We are steel fabricators who build handling equipment and sell it through dealers, who install and service it.
Factories that steer their fleets from ceiling cameras are asking those dealers for a driverless low-lift pallet fork truck.

1. Carry 1,500 kg at a load centre of 600 mm, with loads up to 1.6 m tall including the pallet.
2. Enter plastic pallets 1,000 mm wide and 1,200 mm deep. Their openings run from 100 to 340 mm either side of the centre line and are 100 mm high above the bottom boards. The boards are 22 mm thick and 100 mm wide, and lie across the way at both ends and in the middle.
3. Raise the pallet at least 70 mm off the floor, in no more than 4 s for the full lift.
4. Travel at 1 m/s with the load, climb 3% ramps and cross floor steps of 10 mm.
5. Stay within 2.1 m long, 1.05 m wide and 2.2 m high, and turn within a radius of 1.85 m.
6. Weigh no more than 450 kg empty, because some customers' floors allow 2 tonnes in all.
7. Work four hours between charges at 48 V, moving half of that time, in dry halls at 5 to 40 °C.
8. Work among people on foot, to ISO 3691-4. After a fault, staff must be able to push the truck aside by hand.
9. Show the ceiling cameras a clear, flat mark of at least 300 by 200 mm, higher than the load.
10. Let a dealer's fitter change the battery and the electrical units on site with hand tools.
11. We plan 200 trucks a year. We cannot take on injection moulds or press tools, and we have no machine that brushes the edges of pieces longer than 300 mm.

The designer's answer:

**What the pallet and the load ask**

The underside of the pallet's deck is 22 + 100 = 122 mm up. The forks must start below that and rise past 192. I take 85 to 205 mm, a stroke of 120. With about 370 kg of truck, 1,870 kg must move.

**Forks that hold 1.5 tonnes in a low opening**

1. *Rollers under the fork tips.* Cantilever forks need a counterweight. Even at 2.1 m long, its centre lies at most about 600 mm behind the front axle, and the load about 708 mm ahead of it: 1,500 × 708 / 600 = 1,770 kg. The limit is 450 kg.
2. *Two rollers per fork, on a rocking bogie.* Each fork puts up to 6 kN on the floor. One 80 × 65 roller is rated at 460 kg, or 4.5 kN, so a single one fails. Two carry 3 kN each.
3. *Fork section.* Each fork is 170 wide and 1,220 long: a bent 4.8 mm S355 channel with two 7.9 mm ribs and a milled tip. The forks cover 130 to 300 mm from the centre line, inside the openings.
4. *Ramps for the bottom boards.* The bogie plates end in 24° ramps, and the ribs have 12° ramps for the way out. With the rollers on both edges of a board, the tips rise 22 × 1,588 / 1,342 = 26 mm, to 111, below the deck at 122.

**Raising tips and heels together**

5. *One ram and push rods.* The ram lifts the frame. Two bell cranks push a rod through each fork, and each rod swings a roller arm down. Everything rises together, so the ram carries it all: (1,500 + 140) × 9.81 = 16.1 kN. On a 45 mm ram (1,590 mm²) that is 101 bar. I estimate 111 bar when rising, with friction; relief is at 125 bar.
   A plain lifting screw at 35% efficiency needs 16.1 kN × 0.03 m/s / 0.35 = 1.4 kW even at the slowest speed allowed. The pump needs 1 kW, and its pressure also weighs the load.
6. *Links as guides.* Cranks and upper links, 180 long and 335 apart, keep the frame upright. Vertical rails would also do it, but need long machined tracks. The links need only reamed holes and bushes, and move the frame 10 mm lengthways.
7. *Rods.* With the forks low, 5.7 kN × 129 / 34.6 = 21 kN. The rod is a 40 × 30 × 4 box. An M20 clevis levels each tip. The crank's bush bears 21,000 / (20 × 15) = 70 MPa, so it is a filament-wound type for 140.
8. *Pins.* They are 42CrMo4. The 16 mm rod pin works hardest: 10.5 kN × 19.5 mm / 402 mm³ = 510 MPa. Quenched and tempered, which the drawing has still to call for, this steel yields at about 900.

**One wheel that drives and steers**

9. *A steered drive wheel.* Two fixed wheels driven at different speeds would drag the fork rollers sideways, since those cannot swivel. One 230 mm wheel turning ±90° swings the truck about its rollers.
10. *Traction.* The ramp asks 1,870 × 9.81 × (0.03 + 0.02) = 917 N. The 1.5 kW motor gives 130 N m through 30:1, or 1,130 N. At 3,000 rpm the truck runs 1.2 m/s. The gearbox is rated at 450 N m, above the 300 N m peak.
11. *Steering.* The wheel carries about 6 kN. Turning it on the spot asks roughly 0.6 × 6,000 × 0.019 = 68 N m. A 200 W servo through 40:1 and a 90:18 gear pair gives 110 N m at 90°/s. The crossed roller bearing is rated at 76.8 kN static.
12. *A loose deck.* The bearing seat and the pilots for servo and encoder are machined in a 12.7 mm deck bolted to the chassis, away from welding heat.
13. *Sprung castors.* The empty truck's centre of mass is about 270 mm behind the drive wheel. There the triangle of drive wheel and rollers is only 215 × 270 / 1,321 = 44 mm wide on each side. With the mass about 450 mm up, it would tip at 0.1 g. Two castors 340 mm out, with 16 mm of travel, prevent that.

**Seeing people and being seen**

14. *Mast.* Two 38 mm tubes lift a flat head above the load as the camera mark. Two scanners on its flaps look down the flanks. A third looks round the nose, 97 mm above the floor.
15. *Forks first.* Sensors in the tips watch the way, and speed is held to 0.3 m/s.
16. *Closed gaps.* Steel guards leave slots about 4 mm wide between lifting frame and body.

**Leads and hoses across moving joints**

17. Three flexible motor cables arch over the steering axis, from an arm on the brake to a shelf on the chassis. Fences keep the other wires out of the motor's swing.
18. Wires to forks and mast cross the lift in loops. The ram's hose passes the rear plate in a grommet.

**Bought units**

Traction motor with brake and encoder, steering motor with planetary head, gearbox, wheels, castors, slewing bearing, cylinder, power pack, 48 V 40 Ah battery, drives, safety controller, scanners and computer are catalogue units that dealers can replace.

**Making 200 a year without moulds**

- Chassis, forks and frame: laser-cut and bent S355 in stock thicknesses, welded. The frame's pivots are drilled small and reamed in line afterwards, through 26 mm holes in its sides that keeper plates and plugs then cover.
- Pins and hubs: turned. Steering gears: turned and hobbed.
- Cover: ABS vacuum-formed over one male tool, which asks for 2.5° of draft and rounded edges.
- Side panels: laser-cut sheet, rolled at the corner. Light diffusers: acrylic, bent hot.
- Camera hood: printed.
- Exposed edges: short pieces are tumbled, longer ones chamfered with a router.

**Assembly and service**

1. Weld, ream and coat the structures; press in the bushes.
2. Build rocker, upper links, rods, arms and bogies into the fork frame.
3. Pin the ram to the chassis, then the frame to the chassis. Reach the ram's upper pin through the hatch behind the load rest.
4. Bolt on deck, power pack, slewing bearing, gearbox, wheel and motors; add the castors.
5. Fit battery and electrical panel, then cover, side panels, bumper and mast.
6. Bleed the hydraulics, level the forks, zero the steering and try every stop.

For service, undo ten M6 screws and disconnect the leads of side panels and cover; the cover then slides off forwards. The battery lifts out once its strap is off, and the electrical panel comes away as a unit.

**Check against the brief**

- 1,500 kg at 600 mm: rollers, ram and crank bushes hold by the sums above. The stress in forks, frame and welds and the fatigue of the rod pins have to be worked out before release; proof load to be tested. Loads 1.6 m tall: 145 mm under the mast head with the forks low. Whether the truck stays upright with one as it turns and brakes isn't shown, and needs a sum too.
- Pallet entry: met for size. The ribs hang 9 mm above the floor at the arm pivots when lowered, so they slide over the boards; to be tested.
- Lift: time met, 120 mm at 40 mm/s takes 3 s. The height is 205 − 122 = 83 mm before fork sag, which may take 13 mm and is still to be calculated.
- Speed and ramp: met by calculation when driving body first, 1.2 m/s and 1,130 N against 917.
- Steps: with the forks raised, the bogie plates clear 12 mm; with the forks low, the ribs would catch a 10 mm step. Crossing while rolling is to be tested. From standstill with the load it is missed: the rollers ask 2 × 3 × 26.5 / 30 = 5.3 kN, and the drive peaks at 2.6. So the controller raises low forks by 10 mm before a step, which brings the ribs to 9 + 10 = 19 mm, and after a stop against one it backs off and crosses rolling. The run-up has to be tested, also at 0.3 m/s, and so has the 10 mm, since the lift has switches only at its ends.
- Size: length and height met, 1,876 and 1,925 at the worst points of the lift. The width is 917 so far, and stays open until the sensors along the load have their place.
- Turning radius: met, 1,645 mm at the worst fork height.
- Mass: 370 kg by estimate; to be weighed.
- Four hours: 1.92 kWh allows 480 W on average; to be tested.
- Indoor temperature range: to be tested.
- ISO 3691-4: not met yet for people beside a load, or in the way when the truck drives forks first; the rest is to be tested. The flank scanners' view ends at the frame when a load is on, so steering beyond 10° also holds the truck to 0.3 m/s. Even then the load can crush someone it hides, so the truck needs safety sensors that see along both sides of a 1,000 mm wide load; where they fit within the 1.05 m has to be worked out. Forks first, the tip sensors watch only two lines 430 mm apart; the truck also needs sensors that cover the full width of truck and load that way.
- Pushing by hand: to be tested; the loaded truck asks 1,870 × 9.81 × 0.02 = 367 N, plus the gearbox's drag. A held button frees the brake while battery, converter and safety controller work. If any of them fails, the target is missed until the cover is off and the brake's lever can be reached. That lever needs a pull cable to a spring-back handle within reach when the cover is on; the cable's way past the turning motor has to be worked out.
- Camera mark: met, 339 × 240 mm clear beside the beacon.
- Service with hand tools: met, though every battery change starts with the cover.
- 200 a year: met without injection moulds or press tools.
- Trade-off: forks 600 mm over both do not enter 800 mm wide pallets whose openings end 300 mm from centre.

The model that follows does not yet have the sensors along the load, those for the full width forks first, or the brake's handle. All three hold up release, and so does the step control until it passes its tests.

design.py (build123d, millimetres) builds the pieces and their assembly, and ends with product, the parts list, where each made piece names the folder of its shop programs. Its other words: bodies: what moves as one, the first standing still; joins: how the copies of a body hold; joints: a tree, each at 0 in the pose drawn; stops: copies that meet at the end of a range; loops: pins that close a linkage; couples: gears, screws, belts and cables; rolls: how it runs on the floor; springs: their two ends; cables: drawn only; order: each copy with the way it comes from, and how far; show: about six seconds of the product at work; along: threaded on before the wire is fixed; carries: the load of its use; yearly: how many are made in a year; spec: the ratings, loads, sizes and flows of such a product; drives: what moves each axis; tools: tool points with their payload; unit: two parts of one bought reducer or screw. Part 1 of 5:

FILE: design.py
"""Driverless low-lift pallet truck for 1500 kg."""

import math
from functools import cache

from build123d import *


SIDES = (-1, 1)  # near, far
T2, T3, T3H, T5, T6, T8, T10, T13, T16 = 1.9, 3.04, 3.42, 4.76, 6.35, 7.94, 9.53, 12.7, 15.88  # stock sheet and plate
CLEAR = {3: 3.4, 4: 4.5, 5: 5.5, 6: 6.6, 8: 9, 10: 11, 12: 13.5}  # clearance holes
PITCH = {3: 0.5, 4: 0.7, 5: 0.8, 6: 1, 8: 1.25, 10: 1.5, 12: 1.75, 20: 2.5}
SUNK_HEAD = 2.24  # ISO 10642, in diameters
RUN, PRESS, LEAD = 0.05, 0.04, 0.5  # off a running pin, on a pressed one, lead-in of a bore
BUSH_LEAD = 1.5  # takes the bend under a wrapped bush's flange
JIG = 0.2  # how far two holes that are welded on one mandrel may lie out of line


def sin(a):
    return math.sin(math.radians(a))


def cos(a):
    return math.cos(math.radians(a))


def tan(a):
    return math.tan(math.radians(a))


def polar(r, *angles):
    return [(r * cos(a), r * sin(a)) for a in angles]


def corners(a, b, at=(0, 0)):
    return [(at[0] + i * a, at[1] + j * b) for i in SIDES for j in SIDES]


# Forks: x from the heel, z from their top
FORK_L, FORK_W, FORK_Y, FORK_BEND = 1220, 170, 215, 7
FORK_TOP, FORK_LOW, STROKE = 180, 85, 120
TIP_L, TIP_HALF, TIP_DEEP, TIP_END, TIP_EDGE, TIP_RIM, TIP_ROOF = 100, 52, 28, 19, 10, 8, 6
CHANNEL_L = FORK_L - TIP_L
FLANGE_EDGE = [(0, -58), (-200, -58), (-350, -41), (-600, -41), (-750, -34), (-1020, -34), (-CHANNEL_L, -TIP_DEEP)]
FORK_WINDOWS, WINDOW_W = [(-1104, -892), (-866, -808)], 126
RIB_GAP = 127
RIB_Y = (RIB_GAP + T8) / 2
POST_IN = FORK_Y - RIB_Y - T8 / 2
RIB_EDGE = [(0, -60), (-200, -60), (-350, -46), (-748, -46), (-905, -38), (-1020, -38), (14 - CHANNEL_L, -TIP_DEEP)]
EXIT_RAMP = (-762, -60)  # from here the ribs fall at 12 degrees to the pivot, and ride up on a pallet's bottom board
TIP_SENSOR_Z, PALLET_SENSOR = -12.5, (-60, 22)

# Roller arms and bogies
ARM_PIVOT, ARM_L, ARM_BOSS = (-845, -58), 130, 18
EAR_L, EAR_LEAN, EAR_BOSS = 37, 15, 17  # the lean keeps the rod clear of the arm's pin at full lift
ROLLER_D, ROLLER_W, ROLLER_CORE, ROLLER_PITCH = 80, 65, 60, 106
BOGIE_BOSS, BOGIE_IN, BOGIE_ROCK = 19, ROLLER_W / 2 + 1.4, 12  # it rocks so far with one roller on a 22 mm board
SKID_L, SKID_NOSE, SKID_RAMP = 55, (28, 46), 24  # the bogie's nose, ahead of the front axle and above the floor; its ramp leads the roller onto a 22 mm board
SKID_LOW = 12  # between the rollers the sole clears the edge of a 10 mm step
CHEEK_IN = BOGIE_IN + T8 + 2.7  # bush flange and 1.2 of play; the arm keeps 1.6 to each rib
ARM_ANGLE = math.degrees(math.asin((FORK_TOP + ARM_PIVOT[1] - ROLLER_D / 2) / ARM_L))
EAR = (EAR_L * sin(EAR_LEAN), EAR_L * cos(EAR_LEAN))

# Rocker, upper links and push rods
ROCKER = (95, 5)
LINK_L, LINK_RISE, LINK_EYE, LINK_LOW = 180, 335, 22, 150
CRANK_BOSS, CRANK_L, CRANK_LEAN, CRANK_EYE = 33, 60, 22, 21
HUB_D, HUB_BORE, HUB_L, TIE_D, TIE_WALL, TIE_AT = 40, 28, RIB_GAP - 5, 30, 4, 62
HUB_SEAT, HUB_WAIST = 22, 26  # the bush seats end 31 short of the weld
LINK_ANGLE = math.degrees(math.asin((FORK_TOP + ROCKER[1] - LINK_LOW) / LINK_L))
LINK_X = ROCKER[0] + LINK_L * cos(LINK_ANGLE)
CRANK_PIN = (CRANK_L * sin(CRANK_LEAN), -CRANK_L * cos(CRANK_LEAN))
ROD_BOX, ROD_WALL, ROD_HEAD, ROD_HEAD_L = (30, 40), 4, 30, 2 * CHEEK_IN - 2  # a rod carries 21 kN at the rated load, and buckles at 70
ROD_VENT, ROD_VENT_AT = 8, 20  # underneath, at both ends, so that the plating baths run through and drain
CLEVIS_W, CLEVIS_SLOT, CLEVIS_L, CLEVIS_SHANK = 40, 80, 120, 34  # DIN 71752 G20 x 80
STUD_D, STUD_TIP, STUD_THREAD, STUD_COLLAR, STUD_COLLAR_D, STUD_SPIGOT = 20, 90, 54, 10, 36, 12
CRANK_SEAT, LUG_GAP = 24, 20
THRUST_WASHER = (20.25, 36, 1.5)  # on both faces of each link's eye; with the hub bushes they let the frame float 1.6 each way, and the ram's eyes allow 4
LUG_Y = (LUG_GAP + T10) / 2
PIN_HEAD, PIN_TAIL, PIN_PLAY, SPRING_PIN_L = 4, 3, 0.6, 30
CIRCLIP = {20: (1.2, 19, 4, 2.6), 25: (1.2, 23.9, 4.4, 3)}  # DIN 471: thickness, groove, lug, back
LINK_PIN, LINK_FLANGE, LINK_SCREW, PULLER_TAP = (20, LUG_GAP + 2 * T10), 46, 17, (12, 17)  # a slip fit, held by one screw through its flange
CLEVIS_PIN = (20, CLEVIS_W, 0)  # diameter, grip, pressed seat under the head; this one slides out to level the tips
UPPER_PIN, ARM_PIN = (25, RIB_GAP + 2 * T8, 7.5), (20, RIB_GAP + 2 * T8, 7.5)
ROD_PIN_L, AXLE_L = 2 * (CHEEK_IN + T16), 2 * (BOGIE_IN + T8)

# Lifting frame, in the forks' coordinates
FRAME_D, FRAME_HALF, FRAME_FOOT, FRAME_H, FRAME_BEND = 172, 400, -66, 460, 11
FRAME_IN = FRAME_H - T8
HEEL_DEEP = 50  # the cross member behind the wall, level with the forks' top
FLANGE_RELIEF = (162, 330)  # from this height the sides are only so deep, and pass the apron
REST_H, REST_HALF = 136, 382
REST_Z = FRAME_H - REST_H / 2
REST_SCREWS, RAM_HATCH = [(y, 0) for y in (-340, -215, 215, 340)], (254, 122)  # the load rest covers a hatch that takes a hand on each side of the ram's head
REAMER_WAY = 26  # in both sides, on the axes of rocker and upper links
KEEPER, KEEPER_SCREWS = (84, 60, 9), [(38, -16), (38, 16)]  # length, height, offset from the rocker's axis
CLIP_SCREW, POST_CLIP, SADDLE_EYE = (145, 100), (30, 265), 18
ROD_NOTCH, TIP_WIRE = (50, -12), (FORK_Y + 76.5, -20)
WIRE_STRIP = (-1000, -20, 10)  # ends and height
ROCKER_PIN_D, ROCKER_PIN_L = UPPER_PIN[0] - JIG, FRAME_HALF - FORK_Y + RIB_GAP / 2 + T8 + 3  # its play takes up what the rocker's two hubs lie out of line
ROCKER_TAP = (20, 26)
FLAG_X, FLAG_Z, FLAG_L, FLAG_W, FLAG_H, FLAG_BEND = 164, 280, 110, 38, 30, 7  # bent, so that the lift switches see a flat face of 26 x 30

# Lift ram
RAM_X, RAM_FOOT, RAM_HEAD = 128, 262, 410
RAM_D, BARREL_D, BARREL_L, RAM_PORT = 45, 60, 200, 36
RAM_EYE, RAM_EYE_W, RAM_NECK, BALL_D, BALL_W = 24, 13, 25, 29, 16  # spherical plain bearings GE 20, ISO 12240-1
RAM_SEAT = 20.24  # a 51/64 inch drill; the lugs are drilled before welding, and the pins have more play than the jig's error
RAM_L = FORK_TOP + RAM_HEAD - RAM_FOOT
RAM_AREA = math.pi * RAM_D**2 / 4
RATED_BAR, RELIEF_BAR = 115, 125  # 1500 kg and the frame rest on 101 bar and rise at 111; at the relief the forks stall under 115% of that load
G14, PORT_BOSS, PORT_THREAD, HOSE_END_L = (13.16, 1.337), 6, 10, 45  # G1/4 with a 60 degree cone

# Mast, from the frame's top
MAST_X, MAST_Y, MAST_D, MAST_WALL = 100, 165, 38, 2.5
MAST_H, MAST_HEAD = 1200, (240, 420)
MAST_FOOT, MAST_BOLTS, GUSSET = (104, 130), corners(38, 50), (31, 52)
RUNGS, RUNG_W, MAST_WIRE_Z = (245, 290, 850), 28, 262
TIE_RIVETS, RIVET_HOLE = (237, 315), 4.9  # beside the lower rungs; they hold the cable ties inside the tubes
BEACON_SCREWS = [(-30, 0), (30, 0)]
# A scanner on each flap lays a curtain down the flank, 7 degrees off plumb: 60 off the body at 400 high, and 100 at the foot
FLAP_Y, FLAP_L, FLAP_W, FLAP_ANGLE, FLAP_AT, FLAP_WIRE_Z = 280, 100, 120, 83, 55, MAST_H - 60

# Shell
SHELL_REAR, SHELL_HALF, SHELL_TOP, SHELL_FOOT, SHOULDER = 176, 452, 672, 84, 56
CREASE, BROW, NOSE, NOSE_HALF, NOSE_TOP = 385, 452, 614, 235, 460
DRAFT, SHELL_WALL, SHELL_R, TAPE = 2.5, 3.4, 16, 0.1
CREASE_HALF = SHELL_HALF - (CREASE - SHELL_REAR) * tan(DRAFT)
BROW_TOP = SHELL_TOP - (BROW - SHELL_REAR) * tan(DRAFT)
SIDE = Plane((CREASE, -CREASE_HALF, 0), (cos(DRAFT), sin(DRAFT), 0), (sin(DRAFT), -cos(DRAFT), 0))  # x along the wall, y up
FACET = Plane(SIDE.origin, (NOSE - CREASE, CREASE_HALF - NOSE_HALF, 0), (CREASE_HALF - NOSE_HALF, CREASE - NOSE, 0))
TOP = Plane((SHELL_REAR, 0, SHELL_TOP), (cos(DRAFT), 0, -sin(DRAFT)), (sin(DRAFT), 0, cos(DRAFT)))
SLOPE = Plane((BROW, 0, BROW_TOP), (NOSE - BROW, 0, NOSE_TOP - BROW_TOP), (BROW_TOP - NOSE_TOP, 0, NOSE - BROW))
FACE = Plane((NOSE, 0, 0), (0, 1, 0), (1, 0, 0))
BEVEL = Plane((SHELL_REAR, -SHELL_HALF, SHELL_TOP - SHOULDER), z_dir=(tan(DRAFT), -cos(45), sin(45)))
PANEL_REAR = -212
PANEL_EDGE = [(0, 138), (130, 138), (210, 204), (210, 475), (71, 578), (0, 578)]  # on the corner facet
LIGHT_IN = [(0, 137), (130.4, 137), (211, 203.5), (211, 475.5), (71.3, 579), (0, 579)]
LIGHT_OUT = [(0, 112), (144, 112), (246, 190), (246, 488), (84, 604), (0, 604)]
LIGHT_T = 4
LED_RUN = [(24, 124.5), (137, 124.5), (228, 197), (228, 482), (78, 591.5), (24, 591.5)]
LED_SIDE, LED_W, LED_T, LED_SLOT = (-100, 150), 10, 2, 11
PANEL_SCREWS, KEY_AT, KEY_HOLE, FITTING_L = corners(85, 143, (-101, 362)), (-100, 389), 19.2, 18
LED_LOW, LED_HIGH, LED_FEED, LED_LINK = LED_RUN[0][1], LED_RUN[-1][1], 60, (34, -35)  # holes for the leads
HATCH, CORNER_HATCH = ((-101, 362), 126, 240), ((105, 320), 160, 210)  # service openings behind each side panel
STOP_X, STOP_HOLE = 295, 22.5  # 22 mm control station
FAR_STOP, LEGEND_D = (100, 470), 50  # on the far corner
DISPLAY_AT, DISPLAY_INSERT, DISPLAY_GLASS, DISPLAY_CASE = (137, 244), (160, 176), (87, 154), (104, 164)
GLASS_AT, BUTTONS, BUTTON_HOLE = (-10, 0), [(60, -35), (60, 35)], 16.5  # on the insert; reset and start
NOSE_INSERT, INSERT_T = (42, 104, 185), 3  # from, to down the slope, half width
HOOD_TOP, HOOD_FRONT, HOOD_HALF, VISOR_T = 648, 496, 120, 1.5
CAMERA, CAMERA_Z, CAMERA_WINDOW, HOOD_SCREWS = (25, 90, 25), 629, ((43, 0), 40, 110), [(48, -90), (48, 90)]
CAMERA_SCREWS = [(HOOD_FRONT - 13, -22), (HOOD_FRONT - 13, 22)]
AERIAL_AT, VENT = (28, -330), ((68, -380), 78, 4)
SLIT_TOP, SLIT_RAMP, SLIT_DEEP = 108, (80, 125), 10  # the rim rises above the bumper, round the nose and both corners; the scanner looks out there
NOSE_SCREWS = [(-185, 180), (185, 180)]

# Bumper
BUMPER_Z, BUMPER_OUT, BUMPER_FROM, RAIL_FOOT, EDGE_T = 72, 20, 45, 48, 16
RAIL_H, RAIL_T, RAIL_R = 28, 3, 0.5  # round-edged flat bar
EDGE_WIRE = (150, 60)
CLEAT, CLEAT_ALONG, CLEAT_Y = (19, 30), 160, 200
BUMPER_BOLTS = [(562, y) for y in (-190, -100, 100, 190)]

# Chassis
REAR_X, REAR_FOOT = 183, 90
TOOLING_D, REAR_TOOLING, WALL_TOOLING = 8, [(s * 280, 330) for s in SIDES], [(230, 400), (450, 150)]  # screws through these hold rear plate and side walls while their edges are broken
REAR_FACE = REAR_X + T8
WALL_IN = FORK_Y + LUG_GAP / 2
WALL_OUT = WALL_IN + T10
SEAT_Z, SEAT_DEEP, DECK_FRONT, DECK_BORE = 317, 2, 560, 160  # the steering bearing lies in a recess under the deck
DECK_Z = SEAT_Z - SEAT_DEEP
DECK_TOP = DECK_Z + T13
DECK_GAP, LEDGE_W, LEDGE_FRONT, LEDGE_INSET = 8, 48, 545, 34  # the deck is machined loose and bolted on a ledge, clear of its welds
DECK_BOLTS = [(x, s * (WALL_IN - LEDGE_INSET)) for s in SIDES for x in (320, 425, 530)] + [(REAR_FACE + LEDGE_INSET, s * 65) for s in SIDES]
WING_Z = 188
WING_TOP = WING_Z + T16
BEAM_Z, BEAM_REAR, BEAM_FRONT = BUMPER_Z + T6, 522, 590
JAW_X, JAW_FOOT, MOUTH_TOP = (486, 538), 48, 112  # each side wall is open in the scanner's plane; the jaw under that carries the nose beam
SCAN_Z, SCAN_PLANE, SCANNER_BAY = 97, 54, (72, 110)  # the scanner hangs head down, with its plane so far from its base
BRIDGE_Z, BRIDGE_X, BRIDGE_BEND = SCAN_Z + SCAN_PLANE, (535, 586), 11
SIDE_WINDOW, SIDE_TOP = ((HATCH[0][0], 380), HATCH[1], 276), 545  # it lets the reamer and its holder in to the upper pivot
# Steel guards close the gap between frame and body: a strip laps each side by 10 at least, and an apron follows the arc of the top's edge; both slots stay 4 wide (ISO 13857)
GAP, GAP_LAP, GAP_STEP, GAP_TOP = 4, 14, (340, 360), 650
APRON_R, APRON_AXIS = LINK_L - GAP, (LINK_X + FRAME_D - ROCKER[0], LINK_LOW - ROCKER[1] + FRAME_H - T8 / 2)
APRON_ANGLE = math.degrees(math.acos((APRON_AXIS[0] - REAR_X) / (APRON_R - T3)))
APRON_VENTS = [(*polar(APRON_R, APRON_ANGLE)[0], s * 300) for s in SIDES]  # for the hollow behind it; they also hold it down while its edges are broken
PACK_AT, PACK_BOLTS, PACK_SCREWS = (335, WALL_OUT + 62, 370), [(-25, 0), (25, 0)], corners(50, 52)
HOSE_GROMMET = (12, 26, 31, 2, 7.5)
TOW_EYE, TOW_EYE_D = (545, 290), 25  # for lashing, through the corner hatches
SOCKET_AT, SOCKET_SCREWS, SOCKET_H, HOOD_SIZE = (480, 280), [(0, -40), (0, 40)], 16, (38, 64, 46)  # the shell's plug, on the far wall
FENCE_AT, FENCE_L, FENCE_H = (400, 100), 124, 192  # keeps the harness out of the motor's swing
FENCE_FOOT, FENCE_SCREWS = (52, 28), [(-15, 19), (15, 19)]
RAM_BEAM, RAM_BEAM_Z = (25, 60), 253  # takes the ram's moment to the side walls
END_SHIFT = LINK_X - ROCKER[0] - math.sqrt(LINK_L**2 - (STROKE / 2) ** 2)  # at both ends of its stroke the frame stands so much nearer the body
SWITCH_GAP = 1.5  # to the flag there; with 3.2 assured, each switch is on over the last 5 of the stroke at least
LIFT_SWITCH_Y, LIFT_SWITCH_OUT = (T5 + FLAG_BEND + FLAG_W) / 2 - POST_IN, REAR_X - FLAG_X - END_SHIFT - SWITCH_GAP
LIFT_SWITCHES = [(LIFT_SWITCH_Y, FORK_LOW + FLAG_Z), (LIFT_SWITCH_Y, FORK_LOW + STROKE + FLAG_Z)]
REAR_WIRES, GROMMET = [(-65, 430), (65, 430)], (22, 30, 38, 3, 9)  # bore, hole, flange, lip, length
SMALL_GROMMET = (4.8, 8, 9.5, 1.5, 6)
LOOP_X, LOOP_LANE, SHELF, SHELF_TOP = 235, 30, (66, 100), 500  # where the steering loop is gripped

# Castors
CASTOR_X, CASTOR_Y, GUARD_R, GUARD_Z = 340, 340, 94, (28, 54)
CASTOR_H, CASTOR_D, CASTOR_TRAIL, CASTOR_HOLES = 128, 100, 38, corners(40, 30)
GUIDES, GUIDE_D, GUIDE_L, CASTOR_UP, GUARD_LEGS = [(-72, 0), (72, 0)], 16, 60, 16, (60, 180, 300)
GUARD_LEG, GUARD_SEAM = 9, 0.4  # half angles
SLEEVE_D, SLEEVE_SPIGOT, SPRING_D, SPRING_WIRE, SPRING_FREE = 22, 20, 31, 3.5, 70
SPRING_L = WING_Z - CASTOR_H - T8

# Drive and steering, about the steering axis
STEER_X, WHEEL_D, WHEEL_W, WHEEL_RIM = 375, 230, 75, 184
WHEEL_BOLTS, WHEEL_WEB = polar(43, 45, 135, 225, 315), (-24, -14)
MODULE, GEAR_TEETH, PINION_TEETH, BACKLASH, GEAR_W = 3, 90, 18, 0.2, 20
SLEW_BORE, SLEW_D, SLEW_H, SLEW_TRACK, SLEW_IN, SLEW_OUT = 90, 210, 25, 147.5, 56, 93.5
SLEW_Z, SLEW_SEAT, SLEW_LAND, SPIGOT = SEAT_Z - SLEW_H, SLEW_D + 0.05, 134, 4
GEAR_Z, GEAR_BORE = SLEW_Z - 2 - GEAR_W, 60
SLEW_BOLTS, GEAR_BOLTS, ADAPTER_BOLTS = polar(SLEW_OUT, *range(0, 360, 30)), polar(SLEW_IN, *range(0, 360, 60)), polar(SLEW_IN, *range(30, 360, 60))
GEARBOX_BOLTS, GEARBOX_FLANGE, LAYSHAFT_Y = polar(100, 30, 150, 210, 270, 330), 14, 75
STOP_R, STOP_ANGLE, LIMIT_ANGLE, STOP_PIN = 118, 108, 97, (12, 16, 18)  # the switches trip at 93 degrees, the pin meets a screw at 101
SHIELD_D, PAN_TOP, PAN_FRONT = 286, GEAR_Z - 2, 550
STEER_STOPS, STEER_LIMITS = polar(STOP_R, -STOP_ANGLE, STOP_ANGLE), polar(STOP_R, -LIMIT_ANGLE, LIMIT_ANGLE)
PINION_ANGLE, PINION_HUB, PINION_H, PINION_PILOT = 130, 42, 44, 62
ENCODER_AT, PINION_AT = polar(MODULE * (GEAR_TEETH + PINION_TEETH) / 2, -PINION_ANGLE, PINION_ANGLE)
SERVO_BOLTS, ENCODER_BOLTS = corners(36, 36), corners(31, 31)
ADAPTER_H, ADAPTER_FLANGE, MOTOR_FLANGE, MOTOR_PILOT, MOTOR_D, MOTOR_L = 32, 16, 176, 70, 130, 170
MOTOR_Z, MOTOR_BOLTS = SEAT_Z + ADAPTER_H, polar(78, 45, 135, 225, 315)
GRIP_X, GRIP_W, GRIP_SCREWS = 38, 96, corners(20, 38)  # the cable arm on the brake
GRIP_ANGLE, GRIP_L, GRIP_AT, GRIP_LEAD = 45, 52, 32, 28  # its flap aims the loop up and over the steering axis; the leads turn in so far behind it
GRIP_FLAP = Plane((GRIP_X, 0, T5), (cos(GRIP_ANGLE), 0, sin(GRIP_ANGLE)), (-sin(GRIP_ANGLE), 0, cos(GRIP_ANGLE)))  # its upper face, x up the slope

# Battery, power pack and electrics
BATTERY, BATTERY_AT = (196, 168, 350), (291, -328)
BATTERY_SOCKET, BATTERY_PLUG = (8, -22, 130), (30, 44, 70)  # touch-proof, behind the near corner hatch
BATTERY_LEADS = {"plus": (23, 10), "minus": (23, -10), "charge": (8, -10), "CAN": (8, 5), "key": (8, 15)}
TRAY_SCREWS, TRAY_LIP, STRAP_W, STRAP_Y = [(230, -275), (350, -275)], 28, 30, -305
BATTERY_Z = WING_TOP + T3H
BATTERY_FRONT, BATTERY_TOP = BATTERY_AT[0] + BATTERY[0] / 2, BATTERY_Z + BATTERY[2]
STRAP_FOOT, STRAP_HEAD = (BATTERY_FRONT + 38, STRAP_Y), (STRAP_Y, BATTERY_TOP + 26)
PAD, PAD_GAP = (150, 28, 5), 3.5
SCANNER_X, SCANNER_SCREWS = 574, [(0, -44), (0, 44)]
BOARD_X, BOARD_HALF, BOARD_TOP, BOARD_FOOT, BOARD_BEND = 500, 215, 555, 34, 6  # the electrical panel
BOARD_BOLTS, BOARD_SLOTS, BOARD_SLOT = [(BOARD_X - 22, y) for y in (-85, -45, 45, 85)], [(y, 475) for y in (-135, 0, 135)], (110, 28)
FRONT, BACK = Plane((BOARD_X + T5, 0, 0), (0, 1, 0), (1, 0, 0)), Plane((BOARD_X, 0, 0), (0, -1, 0), (-1, 0, 0))
UNITS = {  # face, place, width, height, depth
    "Traction drive": (FRONT, (-135, 402), 150, 108, 52), "Steering drive": (FRONT, (-5, 402), 80, 108, 36), "Computer": (FRONT, (130, 402), 150, 108, 46),
    "Converter": (FRONT, (-135, 520), 120, 52, 22), "Fuse block": (FRONT, (-5, 523), 90, 48, 22),
    "Steering fuse": (BACK, (168, 443), 64, 30, 24), "Main contactor": (BACK, (168, 396), 90, 60, 62), "Main fuse": (BACK, (155, 521), 116, 34, 28), "Safety controller": (BACK, (-170, 401), 84, 100, 90), "Sounder": (BACK, (-170, 520), 72, 52, 30),
    "Precharge unit": (BACK, (0, 386), 64, 30, 20)}
UNIT_FOOT = 4
IO_AT, IO_SIZE, IO_HOLES, IO_STAND = (130, 520), (140, 64), corners(65, 27), 6
IO_T, IO_R = 1.6, 3
IO_INPUTS = ("lift down", "lift up", "steering near", "steering far", "pallet", "pressure")
IO_OUTPUTS, IO_SAFE_OUTPUTS = {"sounder": 2, "beacon": 3, "lights": 20}, {"pump": 12, "valve": 18}  # watts at 24 V
IO_PLUGS = {name: (-50 + 15 * k, y) for y, row in ((25, (*IO_INPUTS, "CAN")), (-25, ("supply", *IO_OUTPUTS, "safe supply", *IO_SAFE_OUTPUTS))) for k, name in enumerate(row)}

# Push buttons, as sold
BUTTON_BARREL = 16  # barrel thread, major diameter
BUTTON_HEAD = 18  # head diameter
BUTTON_HEAD_H = 2  # head height
BUTTON_BUTTON = 12  # button diameter
BUTTON_RAISE = 0.3  # how far the button stands above the head
BUTTON_TRAVEL = 2.5  # button travel
BUTTON_THREAD_L = 15  # threaded length behind the panel's front
BUTTON_DEPTH = 26  # depth behind the panel's front, without the tabs
BUTTON_TABS = [[-4.0, 0], [0, 0], [4.0, 0], [0, -4.0], [0, 4.0]]  # tabs' places, x and y
BUTTON_TAB_L = 7  # tab length
BUTTON_NUT = 18  # nut across flats
BUTTON_PANEL = 2  # panel thickness for which the nut is drawn
BUTTON_RING = [14.4]  # diameter of the light ring, on lit sizes

# Blind rivets, as sold
RIVET_D = 4.8  # body diameter
RIVET_GRIP = 2.8  # the mast tube's curved wall
RIVET_HEAD = 10.1  # head diameter
RIVET_RIM = 0.7  # thickness of the head's rim, over the sheet
RIVET_CROWN = 2  # greatest height of the head over the sheet
RIVET_SINK = 0.0  # depth of the 120 degree countersink, 0 for a dome head
RIVET_BULB = 7.0  # diameter of the set blind end
RIVET_MANDREL = 2.95  # mandrel diameter

UP = (Align.CENTER, Align.CENTER, Align.MIN)
CUT = Mode.SUBTRACT


# Features that many pieces share; they work in the builder that is open


def barrel(d, z0, z1, at=((0, 0),), mode=Mode.ADD):
    with Locations(*[(x, y, z0) for x, y in at]):
        Cylinder(d / 2, z1 - z0, align=UP, mode=mode)


def barrel_y(d, y0, y1, at=((0, 0),), mode=Mode.ADD):
    with Locations(*[(x, (y0 + y1) / 2, z) for x, z in at]):
        Cylinder(d / 2, y1 - y0, rotation=(90, 0, 0), mode=mode)


def barrel_x(d, x0, x1, at=((0, 0),), mode=Mode.ADD):
    with Locations(*[((x0 + x1) / 2, y, z) for y, z in at]):
        Cylinder(d / 2, x1 - x0, rotation=(0, 90, 0), mode=mode)


def block(x0, x1, y0, y1, z0, z1, mode=Mode.ADD):
    with Locations(((x0 + x1) / 2, (y0 + y1) / 2, (z0 + z1) / 2)):
        Box(abs(x1 - x0), abs(y1 - y0), abs(z1 - z0), mode=mode)


def holes(d, at):
    with Locations(*at):
        Circle(d / 2, mode=CUT)


def window(at, w, h, r, mode=CUT):
    with Locations(at):
        SlotOverall(w, h, mode=mode) if 2 * r >= h else RectangleRounded(w, h, r, mode=mode)


def seat(d, at, t, plane=Plane.XZ, lead=LEAD):
    """A reamed seat through a piece t thick about that plane, with a lead-in on both faces."""
    r, z = d / 2, t / 2
    with Locations(plane), Locations(*at):
        add(turned((0, -z), (r + lead, -z), (r, lead - z), (r, z - lead), (r + lead, z), (0, z)), mode=CUT)


def outline(*points, mode=Mode.ADD):
    """A polygon; a third number rounds that corner."""
    add(rounded_polygon(points), mode=mode)


def rounded_polygon(points):
    turn = sum(a[0] * b[1] - a[1] * b[0] for a, b in zip(points, [*points[1:], points[0]]))
    with BuildSketch() as shape:
        Polygon(*[p[:2] for p in points[:: 1 if turn > 0 else -1]], align=None)
        for x, y, r in (p for p in points if len(p) == 3):
            fillet(shape.vertices().sort_by_distance((x, y, 0))[0], r)
    return shape.sketch


def lever(a, ra, b, rb):
    """Two round bosses and the tangents between them."""
    way, lean = math.degrees(math.atan2(b[1] - a[1], b[0] - a[0])), math.degrees(math.acos((ra - rb) / math.dist(a, b)))
    outline(*[(p[0] + r * cos(way + s * lean), p[1] + r * sin(way + s * lean)) for p, r, s in ((a, ra, -1), (b, rb, -1), (b, rb, 1), (a, ra, 1))])
    for p, r in ((a, ra), (b, rb)):
        with Locations(p):
            Circle(r)


def bent_strip(path, t, r):
    """The section of a sheet along the middle line path, with inside radius r."""
    ways = [(Vector(b) - Vector(a)).normalized() for a, b in zip(path, path[1:])]
    left, right = [], []
    for p, a, b in zip(path, [ways[0], *ways], [*ways, ways[-1]]):
        shift, turn = Vector(-a.Y - b.Y, a.X + b.X) * (t / 2 / (1 + a.dot(b))), a.cross(b).Z
        for side, s in ((left, 1), (right, -1)):
            side.append((p[0] + s * shift.X, p[1] + s * shift.Y, *([r if s * turn > 0 else r + t] if abs(turn) > 1e-6 else [])))
    return rounded_polygon(left + right[::-1])


def turned(*profile):
    """A body of revolution about z from (radius, z) corners."""
    with BuildPart() as body:
        with BuildSketch(Plane.XZ):
            outline(*profile)
        revolve(axis=Axis.Z)
    return body.part


def facing(at, z, x=None):
    return Plane(at, x_dir=x, z_dir=z).location


def flipped(v, side):
    """A near-side point or direction, on that side."""
    v = Vector(v)
    return Vector(v.X, -side * v.Y, v.Z)


def on(plane, at, out=0, side=-1):
    return facing(flipped(plane.from_local_coords((*at, out)), side), flipped(plane.z_dir, side), flipped(plane.x_dir, side))


def moved(points, by):
    return [(x + by[0], y + by[1]) for x, y in points]


def shell_half(x):
    return SHELL_HALF - (x - SHELL_REAR) * tan(DRAFT)


STOP_Z = (SHELL_TOP - SHOULDER + TOP.origin.Z - (STOP_X - SHELL_REAR) * tan(DRAFT)) / 2 - 1
STOP_PLACE = Plane((STOP_X, -SHELL_HALF + (STOP_Z - BEVEL.origin.Z) + (STOP_X - SHELL_REAR) * tan(DRAFT) / cos(45), STOP_Z), (1, tan(DRAFT) * cos(45), -tan(DRAFT) * sin(45)), BEVEL.z_dir)
STOPS = [STOP_PLACE.location, on(FACET, FAR_STOP, side=1)]
BRAKE_BUTTON = on(STOP_PLACE, (0, 0), side=1)  # on the far shoulder


# Forks and lifting frame


@cache
def make_fork_channel():
    half = (FORK_W - T5) / 2
    with BuildPart() as channel:
        with BuildSketch(Plane.YZ):
            add(bent_strip([(-half, -70), (-half, -T5 / 2), (half, -T5 / 2), (half, -70)], T5, FORK_BEND))
        extrude(amount=-CHANNEL_L)
        with BuildSketch(Plane.XZ):
            outline((0, 1), *FLANGE_EDGE, (-CHANNEL_L, 1))
        extrude(amount=FORK_W, both=True, mode=Mode.INTERSECT)
        with BuildSketch():  # roller opening and pivot window
            for x0, x1 in FORK_WINDOWS:
                window(((x0 + x1) / 2, 0), x1 - x0, WINDOW_W, 6, Mode.ADD)
        extrude(amount=-T5, mode=CUT)
    return channel.part


@cache
def make_fork_rib():
    with BuildPart() as rib:
        with BuildSketch(Plane.XZ):
            x, z = ARM_PIVOT
            lug = [(*EXIT_RAMP, 6), (x + 6, z - ARM_BOSS, 30), (x - 18, z - ARM_BOSS, 14)]
            outline((0, -T5), *RIB_EDGE[:3], (*RIB_EDGE[3], 14), *lug, (*RIB_EDGE[4], 30), *RIB_EDGE[5:], (RIB_EDGE[-1][0], -T5))
        extrude(amount=T8 / 2, both=True)
        seat(ARM_PIN[0], [ARM_PIVOT], T8)
    return rib.part


def tip_plan(inset=0, back=0):
    """The tip from above, from its root at x = 0."""
    with BuildSketch() as plan:
        outline((back + 40, -FORK_W / 2), (-30, -FORK_W / 2, 60), (-TIP_L, -TIP_HALF, 36), (-TIP_L, TIP_HALF, 36), (-30, FORK_W / 2, 60), (back + 40, FORK_W / 2))
        if inset:
            offset(amount=-inset)
        split(bisect_by=Plane.YZ.offset(back), keep=Keep.BOTTOM)
    return plan.sketch


@cache
def make_fork_tip():
    with BuildPart() as tip:
        extrude(tip_plan(), amount=TIP_DEEP, dir=(0, 0, -1))
        fillet([e for e in tip.edges().group_by(Axis.Z)[-1] if e.center().X < -1], TIP_EDGE)
        with BuildSketch(Plane.XY.offset(-TIP_ROOF)):  # room for the sensor
            add(tip_plan(TIP_RIM + 2, 1))
        extrude(amount=-TIP_DEEP, mode=CUT)
        split(bisect_by=Plane((0, 0, -TIP_DEEP), z_dir=(TIP_DEEP - TIP_END, 0, TIP_L)))
        barrel_x(8, -TIP_L - 1, -TIP_L / 2, [(0, TIP_SENSOR_Z)], CUT)  # M8 x 1
    return tip.part


@cache
def make_frame_wall():
    half = FRAME_HALF - T6 / 2
    with BuildPart() as wall:
        with BuildSketch(Plane.XY.offset(FRAME_FOOT)):
            add(bent_strip([(FRAME_D, -half), (T6 / 2, -half), (T6 / 2, half), (FRAME_D, half)], T6, FRAME_BEND))
        extrude(amount=FRAME_IN - FRAME_FOOT)
        with BuildSketch(Plane.YZ):  # ways for the rods and the tip wires
            for s in SIDES:
                window((s * FORK_Y, ROD_NOTCH[1] - 40), ROD_NOTCH[0], 80, 8, Mode.ADD)
                with Locations((s * TIP_WIRE[0], TIP_WIRE[1])):
                    Circle(SMALL_GROMMET[1] / 2)
            window((0, FRAME_IN), RAM_HATCH[0], 2 * RAM_HATCH[1], 12, Mode.ADD)
        extrude(amount=T6, mode=CUT)
        with BuildSketch(Plane.XZ):
            deep, low = FLANGE_RELIEF
            outline((FRAME_D, low - FRAME_D + deep), (FRAME_D, FRAME_IN), (deep, FRAME_IN), (deep, low, 10))
        extrude(amount=FRAME_HALF, both=True, mode=CUT)
        for d, at in ((REAMER_WAY, [ROCKER]), (6, moved(KEEPER_SCREWS, ROCKER)), (CLEAR[6], [CLIP_SCREW])):
            barrel_y(d, -FRAME_HALF, FRAME_HALF, at, CUT)
        barrel_y(REAMER_WAY, -FRAME_HALF, FRAME_HALF, moved([ROCKER], (0, LINK_RISE)), CUT)  # shut by flat plugs once the posts are reamed
        barrel_x(6, 0, T6, moved(REST_SCREWS, (0, REST_Z)), CUT)
        barrel_x(8, 0, T6, [PALLET_SENSOR], CUT)  # M8 x 1
    return wall.part


MAST_TAPS = [p for s in SIDES for p in moved(MAST_BOLTS, (MAST_X, s * MAST_Y))]


@cache
def make_frame_top():
    with BuildPart() as top:
        with BuildSketch():
            outline((0, -FRAME_HALF, FRAME_BEND + T6), (FRAME_D, -FRAME_HALF), (FRAME_D, FRAME_HALF), (0, FRAME_HALF, FRAME_BEND + T6))
            holes(22, [(MAST_X, s * MAST_Y) for s in SIDES])
            holes(8, MAST_TAPS)
        extrude(amount=T8)
    return top.part


@cache
def make_load_rest():
    with BuildPart() as rest:
        with BuildSketch(Plane.YZ):
            RectangleRounded(2 * REST_HALF, REST_H, 4)
        extrude(amount=-T8)
        with Locations(*[facing((-T8, y, z), (-1, 0, 0)) for y, z in REST_SCREWS]):
            CounterSinkHole(CLEAR[6] / 2, SUNK_HEAD * 6 / 2, T8, 90)
    return rest.part


@cache
def make_frame_post():
    (x, low), high = ROCKER, ROCKER[1] + LINK_RISE
    with BuildPart() as post:
        with BuildSketch(Plane.XZ):
            outline((T6, -60), (58, -60, 15), (x + 29, low - 17, 15), (x + 29, low + 17, 15), (84, low + 65, 30), (84, high - 65, 30), (x + 29, high - 17, 15), (x + 29, high + 17, 15),
                    (84, high + 65, 30), (84, FRAME_IN), (T6, FRAME_IN))
            holes(CLEAR[6], [POST_CLIP])
        extrude(amount=T8 / 2, both=True)
        seat(UPPER_PIN[0], [(x, low), (x, high)], T8)
    return post.part


@cache
def make_heel_plate(length):  # from post to post; it holds the forks parallel and takes the pull of the ram lugs' feet
    with BuildPart() as plate:
        with BuildSketch():
            Rectangle(HEEL_DEEP, length)
        extrude(amount=T13)
    return plate.part


@cache
def make_ram_lug():  # it runs down the wall to the heel plate as a rib
    with BuildPart() as lug:
        with BuildSketch(Plane.XZ):
            outline((T6, 0), (32, 0), (74, RAM_HEAD - 45, 30), (100, RAM_HEAD - 22, 20), (RAM_X + 24, RAM_HEAD - 22, 16), (RAM_X + 24, FRAME_IN), (T6, FRAME_IN))
            holes(6, [(RAM_X - LINK_SCREW, RAM_HEAD)])
        extrude(amount=T10 / 2, both=True)
        seat(RAM_SEAT, [(RAM_X, RAM_HEAD)], T10)
    return lug.part


@cache
def make_lift_flag():
    with BuildPart() as flag:
        with BuildSketch():
            add(bent_strip([(-FLAG_L, T5 / 2), (-T5 / 2, T5 / 2), (-T5 / 2, FLAG_W)], T5, FLAG_BEND))
        extrude(amount=FLAG_H / 2, both=True)
    return flag.part


@cache
def make_keeper():
    with BuildPart() as keeper:
        with BuildSketch():
            window((KEEPER[2], 0), *KEEPER[:2], 5, Mode.ADD)
            holes(CLEAR[10], [(0, 0)])
            holes(CLEAR[6], KEEPER_SCREWS)
        extrude(amount=T5)
    return keeper.part


# Linkage


@cache
def make_crank():
    with BuildPart() as crank:
        with BuildSketch(Plane.XZ):
            lever((0, 0), CRANK_BOSS, (LINK_L, 0), LINK_EYE)
            lever((0, 0), CRANK_BOSS, CRANK_PIN, CRANK_EYE)
            holes(HUB_D + 0.4, [(0, 0)])
        extrude(amount=T16 / 2, both=True)
        seat(23, [(LINK_L, 0)], T16)
        seat(CRANK_SEAT, [CRANK_PIN], T16)
    return crank.part


@cache
def make_upper_link():
    with BuildPart() as link:
        with BuildSketch(Plane.XZ):
            lever((0, 0), CRANK_BOSS - 2, (LINK_L, 0), LINK_EYE)
            holes(HUB_D + 0.4, [(0, 0)])
        extrude(amount=T16 / 2, both=True)
        seat(23, [(LINK_L, 0)], T16)
    return link.part


@cache
def make_link_hub():
    with BuildPart() as hub:
        barrel(HUB_D, -HUB_L / 2, HUB_L / 2)
        chamfer(hub.edges().filter_by(GeomType.CIRCLE), LEAD)
        Hole(HUB_WAIST / 2)
        for s in SIDES:
            r, end = HUB_BORE / 2, HUB_L / 2
            add(turned((0, s * end), (r + BUSH_LEAD, s * end), (r, s * (end - BUSH_LEAD)), (r, s * (end - HUB_SEAT)), (0, s * (end - HUB_SEAT - r))), mode=CUT)
    return hub.part


TIE_L = 2 * FORK_Y - T16


@cache
def make_rocker_tie():
    with BuildPart() as tie:
        barrel(TIE_D, -TIE_L / 2, TIE_L / 2)
        Hole(TIE_D / 2 - TIE_WALL)
        barrel_x(4, 0, TIE_D, mode=CUT)  # vent
    return tie.part


def groove_of(d, grip, *_):
    """A pin's circlip groove: diameter, and its two flanks below the head."""
    return CIRCLIP[d][1], -grip - PIN_PLAY, -grip - PIN_PLAY - CIRCLIP[d][0] - 0.1


def headed_pin(d, grip, tight, stock=0):
    root, near, far = groove_of(d, grip)
    r, seated, head, end = (d - RUN) / 2 + stock, (d + PRESS) / 2, d / 2 + 3, far - PIN_TAIL
    neck = [(seated, 0), (seated, LEAD - tight)] if tight else []
    with BuildPart() as pin:
        add(turned((0, PIN_HEAD), (head - LEAD, PIN_HEAD), (head, PIN_HEAD - LEAD), (head, 0), *neck, (r, -tight),
                   (r, near), (root / 2, near), (root / 2, far), (r, far), (r, end + 1 + stock), (r - 1 - stock, end), (0, end)))
    return pin.part


@cache
def make_link_pin():
    r, flange, end = (LINK_PIN[0] - RUN) / 2, LINK_FLANGE / 2, -LINK_PIN[1] - 2
    with BuildPart() as pin:
        add(turned((0, PIN_HEAD), (flange - LEAD, PIN_HEAD), (flange, PIN_HEAD - LEAD), (flange, 0), (r, 0), (r, end + 1.5), (r - 1.5, end), (0, end)))
        barrel(CLEAR[6], 0, PIN_HEAD, [(LINK_SCREW, 0)], CUT)
        barrel(8, PIN_HEAD - PULLER_TAP[0], PIN_HEAD, mode=CUT)  # M8, for the rod that sets and draws it
        barrel(6.8, PIN_HEAD - PULLER_TAP[1], PIN_HEAD, mode=CUT)
    return pin.part


@cache
def make_clevis_pin():
    return headed_pin(*CLEVIS_PIN)


@cache
def make_upper_pin():
    return headed_pin(*UPPER_PIN)


@cache
def make_arm_pin():
    return headed_pin(*ARM_PIN)


@cache
def make_rocker_pin():
    with BuildPart() as pin:
        barrel(ROCKER_PIN_D, -ROCKER_PIN_L, 0)
        chamfer(pin.edges().filter_by(GeomType.CIRCLE), 1)
        barrel(10, -ROCKER_TAP[0], 0, mode=CUT)  # M10
        barrel(8.5, -ROCKER_TAP[1], 0, mode=CUT)
    return pin.part


def cross_pinned(d, length, inset):
    with BuildPart() as pin:
        barrel(d, -length / 2, length / 2)
        chamfer(pin.edges().filter_by(GeomType.CIRCLE), LEAD)
        barrel_x(4, -d, d, [(0, s * (length / 2 - inset)) for s in SIDES], CUT)
    return pin.part


@cache
def make_rod_pin():
    return cross_pinned(16 - RUN, ROD_PIN_L, T16 / 2)


@cache
def make_roller_axle():
    return cross_pinned(20 - 0.02, AXLE_L, T8 / 2)


@cache
def make_trunnion():  # it runs through both bogie plates, between the rollers
    return cross_pinned(20 - RUN, ROD_PIN_L, (ROD_PIN_L - AXLE_L + T8) / 2)


EAR_WAY = (cos(EAR_LEAN), 0, -sin(EAR_LEAN))


@cache
def make_arm_cheek():
    with BuildPart() as cheek:
        with BuildSketch(Plane.XZ) as shape:
            lever((0, 0), ARM_BOSS, (-ARM_L, 0), ARM_BOSS + 1)
            lever((0, 0), ARM_BOSS, EAR, EAR_BOSS)
            fillet(shape.vertices().sort_by_distance((-15, 18, 0))[0], 14)
        extrude(amount=T16 / 2, both=True)
        seat(16, [EAR], T16)
        seat(23, [(0, 0), (-ARM_L, 0)], T16, lead=BUSH_LEAD)
        with Locations(facing((EAR[0], 0, EAR[1]), EAR_WAY)):  # spring pin
            Cylinder(2, 2 * EAR_BOSS + 2, mode=CUT)
    return cheek.part


AXLES = [(s * ROLLER_PITCH / 2, 0) for s in SIDES]
BOGIE_SEATS = [AXLES[0], (0, 0), AXLES[1]]


@cache
def make_bogie_plate():
    (front, _), (rear, _) = AXLES
    sole, low, high = (z - ROLLER_D / 2 for z in (SKID_LOW, *SKID_NOSE))
    ramp_foot = front - SKID_L + (low - sole) / tan(SKID_RAMP)
    with BuildPart() as plate:
        with BuildSketch(Plane.XZ):
            outline((front - SKID_L, high, 4), (front - SKID_L, low, 4), (ramp_foot, sole, 6), (rear + 6, sole, 6), (rear + BOGIE_BOSS, -BOGIE_BOSS, 10), (rear + BOGIE_BOSS, BOGIE_BOSS, 15), (front - BOGIE_BOSS, BOGIE_BOSS, 20))
        extrude(amount=T8 / 2, both=True)
        seat(20, BOGIE_SEATS, T8)
        barrel(4, sole, BOGIE_BOSS, BOGIE_SEATS, CUT)  # spring pins
    return plate.part


FRAME = Pos(0, 0, FORK_TOP)
ROCKER_PLACE = FRAME * Pos(ROCKER[0], 0, ROCKER[1]) * Rot(0, LINK_ANGLE, 0)
ARM_PLACE = FRAME * Pos(ARM_PIVOT[0], 0, ARM_PIVOT[1]) * Rot(0, -ARM_ANGLE, 0)
ROD_HEEL, ROD_TOE = (ROCKER_PLACE * Pos(CRANK_PIN[0], 0, CRANK_PIN[1])).position, (ARM_PLACE * Pos(EAR[0], 0, EAR[1])).position
ROD_L = (ROD_TOE - ROD_HEEL).length
ROD_FROM = STUD_TIP + STUD_THREAD + STUD_COLLAR
ROD_TUBE_L = ROD_L - ROD_FROM - ROD_HEAD / 2


@cache
def make_rod_tube():
    with BuildPart() as tube:
        with BuildSketch():
            RectangleRounded(*ROD_BOX, 2 * ROD_WALL)
            offset(amount=-ROD_WALL, mode=CUT)
        extrude(amount=ROD_TUBE_L)
        barrel_x(ROD_VENT, 0, ROD_BOX[0], [(0, ROD_VENT_AT), (0, ROD_TUBE_L - ROD_VENT_AT)], CUT)  # vent and drain
    return tube.part


@cache
def make_rod_head():
    with BuildPart() as head:
        Box(ROD_HEAD, ROD_HEAD_L, ROD_HEAD)
        seat(18, [(0, 0)], ROD_HEAD_L)
    return head.part


STUD_RELIEF = (16.4, 5)


@cache
def make_rod_stud():
    spigot, collar, neck, r, end = ROD_BOX[0] / 2 - ROD_WALL - 0.15, STUD_COLLAR_D / 2, STUD_RELIEF[0] / 2, STUD_D / 2, -STUD_COLLAR - STUD_THREAD
    with BuildPart() as stud:
        add(turned((0, STUD_SPIGOT), (spigot - 1, STUD_SPIGOT), (spigot, STUD_SPIGOT - 1), (spigot, 0), (collar, 0), (collar, -STUD_COLLAR), (neck, -STUD_COLLAR),
                   (neck, -STUD_COLLAR - STUD_RELIEF[1]), (r, -STUD_COLLAR - STUD_RELIEF[1]), (r, end + 2), (r - 2, end), (0, end)))
    return stud.part


# Mast


@cache
def make_mast_tube():
    with BuildPart() as tube:
        barrel(MAST_D, T8, MAST_H)
        barrel(MAST_D - 2 * MAST_WALL, T8, MAST_H, mode=CUT)
        barrel_y(RIVET_HOLE, 0, MAST_D, [(0, z) for z in TIE_RIVETS], CUT)
        barrel_y(SMALL_GROMMET[1], 0, MAST_D, [(0, MAST_WIRE_Z)], CUT)
        barrel_y(SMALL_GROMMET[1], -MAST_D, 0, [(0, FLAP_WIRE_Z)], CUT)
    return tube.part


@cache
def make_mast_foot():
    with BuildPart() as foot:
        with BuildSketch():
            RectangleRounded(*MAST_FOOT, 10)
            holes(22, [(0, 0)])
            holes(CLEAR[8], MAST_BOLTS)
        extrude(amount=T8)
    return foot.part


@cache
def make_mast_gusset():
    with BuildPart() as gusset:
        with BuildSketch(Plane.XZ):
            outline((6, 0), (GUSSET[0], 0), (GUSSET[0], 6), (6, GUSSET[1]), (0, GUSSET[1]), (0, 6))
        extrude(amount=T5 / 2, both=True)
    return gusset.part


@cache
def make_mast_rung():
    with BuildPart() as rung:
        with BuildSketch():
            Rectangle(RUNG_W, 2 * MAST_Y)
            holes(MAST_D + 0.2, [(0, s * MAST_Y) for s in SIDES])
            holes(8, [(0, 0)])  # M8 x 1, for the aerial
        extrude(amount=T6)
    return rung.part


FLAP = Plane((0, -FLAP_Y, T3 / 2), (0, -cos(FLAP_ANGLE), -sin(FLAP_ANGLE)), (0, -sin(FLAP_ANGLE), cos(FLAP_ANGLE)))  # the near one's middle plane, x down the slope
FLAP_SEATS = [on(FLAP, (FLAP_AT, 0), T3 / 2, s) for s in SIDES]
FLAP_BOLTS = [place * Pos(*p) for place in FLAP_SEATS for p in SCANNER_SCREWS]


@cache
def make_mast_head():  # the target for the ceiling cameras
    with BuildPart() as head:
        with BuildSketch():
            RectangleRounded(*MAST_HEAD, 25)
            holes(14, [(0, -MAST_Y)])
            holes(3, moved(BEACON_SCREWS, (0, -MAST_Y)))
        extrude(amount=T3)
        edge = FLAP.from_local_coords((FLAP_L, 0))
        for s in SIDES:
            with BuildSketch(Plane.YZ):
                add(bent_strip([(s * (MAST_HEAD[1] / 2 - 1), T3 / 2), (s * FLAP_Y, T3 / 2), (-s * edge.Y, edge.Z)], T3, T3))
            extrude(amount=FLAP_W / 2, both=True)
        with Locations(*FLAP_BOLTS):
            Cylinder(CLEAR[5] / 2, 2 * T3 + 1, mode=CUT)
    return head.part

# Shell and what it carries


def plan(out=0, r=SHELL_R):
    """The body from above, grown by out, running on behind the shell."""
    back, half = SHELL_REAR - 60, shell_half(SHELL_REAR - 60)
    with BuildSketch() as shape:
        outline((back, -half), (CREASE, -CREASE_HALF), (NOSE, -NOSE_HALF), (NOSE, NOSE_HALF), (CREASE, CREASE_HALF), (back, half))
        if out:
            offset(amount=out, kind=Kind.INTERSECTION)
        if r:
            fillet([v for v in shape.vertices() if v.X > SHELL_REAR], r + out)
    return shape.sketch


@cache
def skin(inset=0):
    """The faceted body as one solid; it runs on behind and below the shell's rim."""
    under = SHELL_FOOT - 40
    with BuildPart() as body:
        with BuildSketch(Plane.XY.offset(under)):
            add(plan(-inset, 0))
        extrude(amount=SHELL_TOP)
        for facet in (TOP, SLOPE, BEVEL, Plane(on(BEVEL, (0, 0), side=1))):
            split(bisect_by=facet.offset(-inset), keep=Keep.BOTTOM)
        fillet([e for e in body.edges() if e.center().X > SHELL_REAR and e.center().Z > under + 1], SHELL_R - inset)
    return body.part


def led_run(width):
    with BuildSketch() as run:
        add(bent_strip(LED_RUN, width, 10 - width / 2))
    return run.sketch


def side_grooves():
    with BuildSketch() as cuts:
        for z in (LED_LOW, LED_HIGH):
            window((LED_SIDE[0], z), LED_SIDE[1] + 10, LED_SLOT, 4, Mode.ADD)
    return cuts.sketch


def facet_grooves():
    with BuildSketch() as cuts:
        add(bent_strip([(LED_RUN[0][0] - 5, LED_LOW), *LED_RUN[1:-1], (LED_RUN[-1][0] - 5, LED_HIGH)], LED_SLOT, 10 - LED_SLOT / 2))
        fillet([v for v in cuts.vertices() if v.X < LED_RUN[0][0]], 4)
    return cuts.sketch


def top_openings():
    with BuildSketch() as cuts:
        window(*moved([GLASS_AT], DISPLAY_AT), DISPLAY_CASE[0] + 4, DISPLAY_CASE[1] + 4, 5, Mode.ADD)
        window(*VENT, VENT[2], Mode.ADD)
    return cuts.sketch


def opening(at, w, h):
    with BuildSketch() as cut:
        window(at, w, h, 6, Mode.ADD)
    return cut.sketch


SHELL_HOLES = [  # place, diameter
    *[(on(SIDE, p, side=s), CLEAR[6] + 1.4) for s in SIDES for p in PANEL_SCREWS], *[(place, STOP_HOLE) for place in STOPS], (BRAKE_BUTTON, BUTTON_HOLE),
    *[(on(FACE, p), CLEAR[6] + 0.4) for p in NOSE_SCREWS], *[(on(SLOPE, p), 4) for p in HOOD_SCREWS], (on(TOP, AERIAL_AT), 8.2), *[(on(TOP, p), BUTTON_HOLE) for p in moved(BUTTONS, DISPLAY_AT)],
    *[(on(plane, (u, z), side=s), 6) for s in SIDES for plane, u in zip((FACET, SIDE), LED_LINK) for z in (LED_LOW, LED_HIGH)], *[(on(FACET, (LED_FEED, LED_HIGH), side=s), 8) for s in SIDES]]


def corner_openings(s):
    """The hatch, and the slit as far as the nose; seen from outside, on that side."""
    ((u, z), w, h), (foot, head), under = CORNER_HATCH, SLIT_RAMP, SHELL_FOOT - 10
    end = math.dist((CREASE, CREASE_HALF), (NOSE, NOSE_HALF))
    with BuildSketch() as cuts:
        window((u, -s * z), w, h, 6, Mode.ADD)
        outline((foot, -s * under, 3), (foot, -s * SHELL_FOOT, 3), (head, -s * SLIT_TOP, 20), (end, -s * SLIT_TOP, 3), (end, -s * under, 3))
    return cuts.sketch


def shell_windows():
    """Each face that has openings, with its plane, their sketch and their depth."""
    through = SHELL_WALL + 1
    faces = {"top": (TOP, top_openings(), through), "slope": (SLOPE, opening(*CAMERA_WINDOW), through),
             "nose": (FACE, opening((0, SHELL_FOOT + 7), 2 * (NOSE_HALF + 2 * SLIT_DEEP), 2 * (SLIT_TOP - SHELL_FOOT - 7)), SLIT_DEEP)}
    for s, hand in zip(SIDES, ("near", "far")):
        (u, z), w, h = HATCH
        faces[f"{hand} side"] = Plane(on(SIDE, (0, 0), side=s)), opening((u, -s * z), w, h), through
        faces[f"{hand} corner"] = Plane(on(FACET, (0, 0), side=s)), corner_openings(s), through
    return faces


@cache
def make_shell():
    with BuildPart() as shell:
        add(skin())
        add(skin(SHELL_WALL), mode=CUT)
        split(bisect_by=Plane.YZ.offset(REAR_X))  # flush with the rear plate, so that the rising frame passes no lip
        split(bisect_by=Plane.XY.offset(SHELL_FOOT))
        for plane, cuts, deep in shell_windows().values():
            extrude(plane * cuts, amount=deep, both=True, mode=CUT)
        for place, d in SHELL_HOLES:
            with Locations(place):
                Cylinder(d / 2, 2 * SHELL_WALL + 2, mode=CUT)
    return shell.part


def cladding(edge, out0, out1, rear=PANEL_REAR):
    """A layer on the near side and its corner facet, from the rear to that edge."""
    low, high = edge[0][1], edge[-1][1]
    with BuildPart() as reach:
        with BuildSketch(SIDE):
            outline((rear, low), (20, low), (20, high), (rear, high))
        extrude(amount=30, both=True)
        with BuildSketch(FACET):
            outline(*edge)
        extrude(amount=30, both=True)
    with BuildPart() as layer:
        with BuildSketch():
            add(plan(out1))
            add(plan(out0), mode=CUT)
        extrude(amount=SHELL_TOP)
        add(reach.part, mode=Mode.INTERSECT)
    return layer.part


@cache
def make_near_panel():
    with BuildPart() as panel:
        add(cladding(PANEL_EDGE, 0, T2))
        with BuildSketch(SIDE):
            for d, at in ((CLEAR[6] + 0.4, PANEL_SCREWS), (KEY_HOLE, [KEY_AT])):
                with Locations(*at):
                    Circle(d / 2)
        extrude(amount=T2 + 1, both=True, mode=CUT)
    return panel.part


@cache
def make_far_panel():
    with BuildPart() as panel:
        add(mirror(make_near_panel(), Plane.XZ, mode=Mode.PRIVATE))
        with Locations(STOPS[1]):
            Cylinder(LEGEND_D / 2 + 3, 4 * T2, mode=CUT)
    return panel.part


@cache
def make_near_diffuser():
    with BuildPart() as diffuser:
        add(cladding(LIGHT_OUT, TAPE, TAPE + LIGHT_T, PANEL_REAR + 3))
        add(cladding(LIGHT_IN, -1, LIGHT_T + 1), mode=CUT)
        for plane, cuts in ((SIDE, side_grooves()), (FACET, facet_grooves())):
            extrude(plane * cuts, amount=TAPE + LED_T, dir=plane.z_dir, mode=CUT)
    return diffuser.part


@cache
def make_far_diffuser():
    with BuildPart() as diffuser:
        add(mirror(make_near_diffuser(), Plane.XZ, mode=Mode.PRIVATE))
    return diffuser.part


@cache
def make_top_insert():
    with BuildPart() as insert:
        with BuildSketch():
            RectangleRounded(DISPLAY_INSERT[0], DISPLAY_INSERT[1], 6)
            window(GLASS_AT, DISPLAY_GLASS[0] + 0.6, DISPLAY_GLASS[1] + 0.6, 2)
            holes(BUTTON_HOLE, BUTTONS)
        extrude(amount=INSERT_T)
    return insert.part
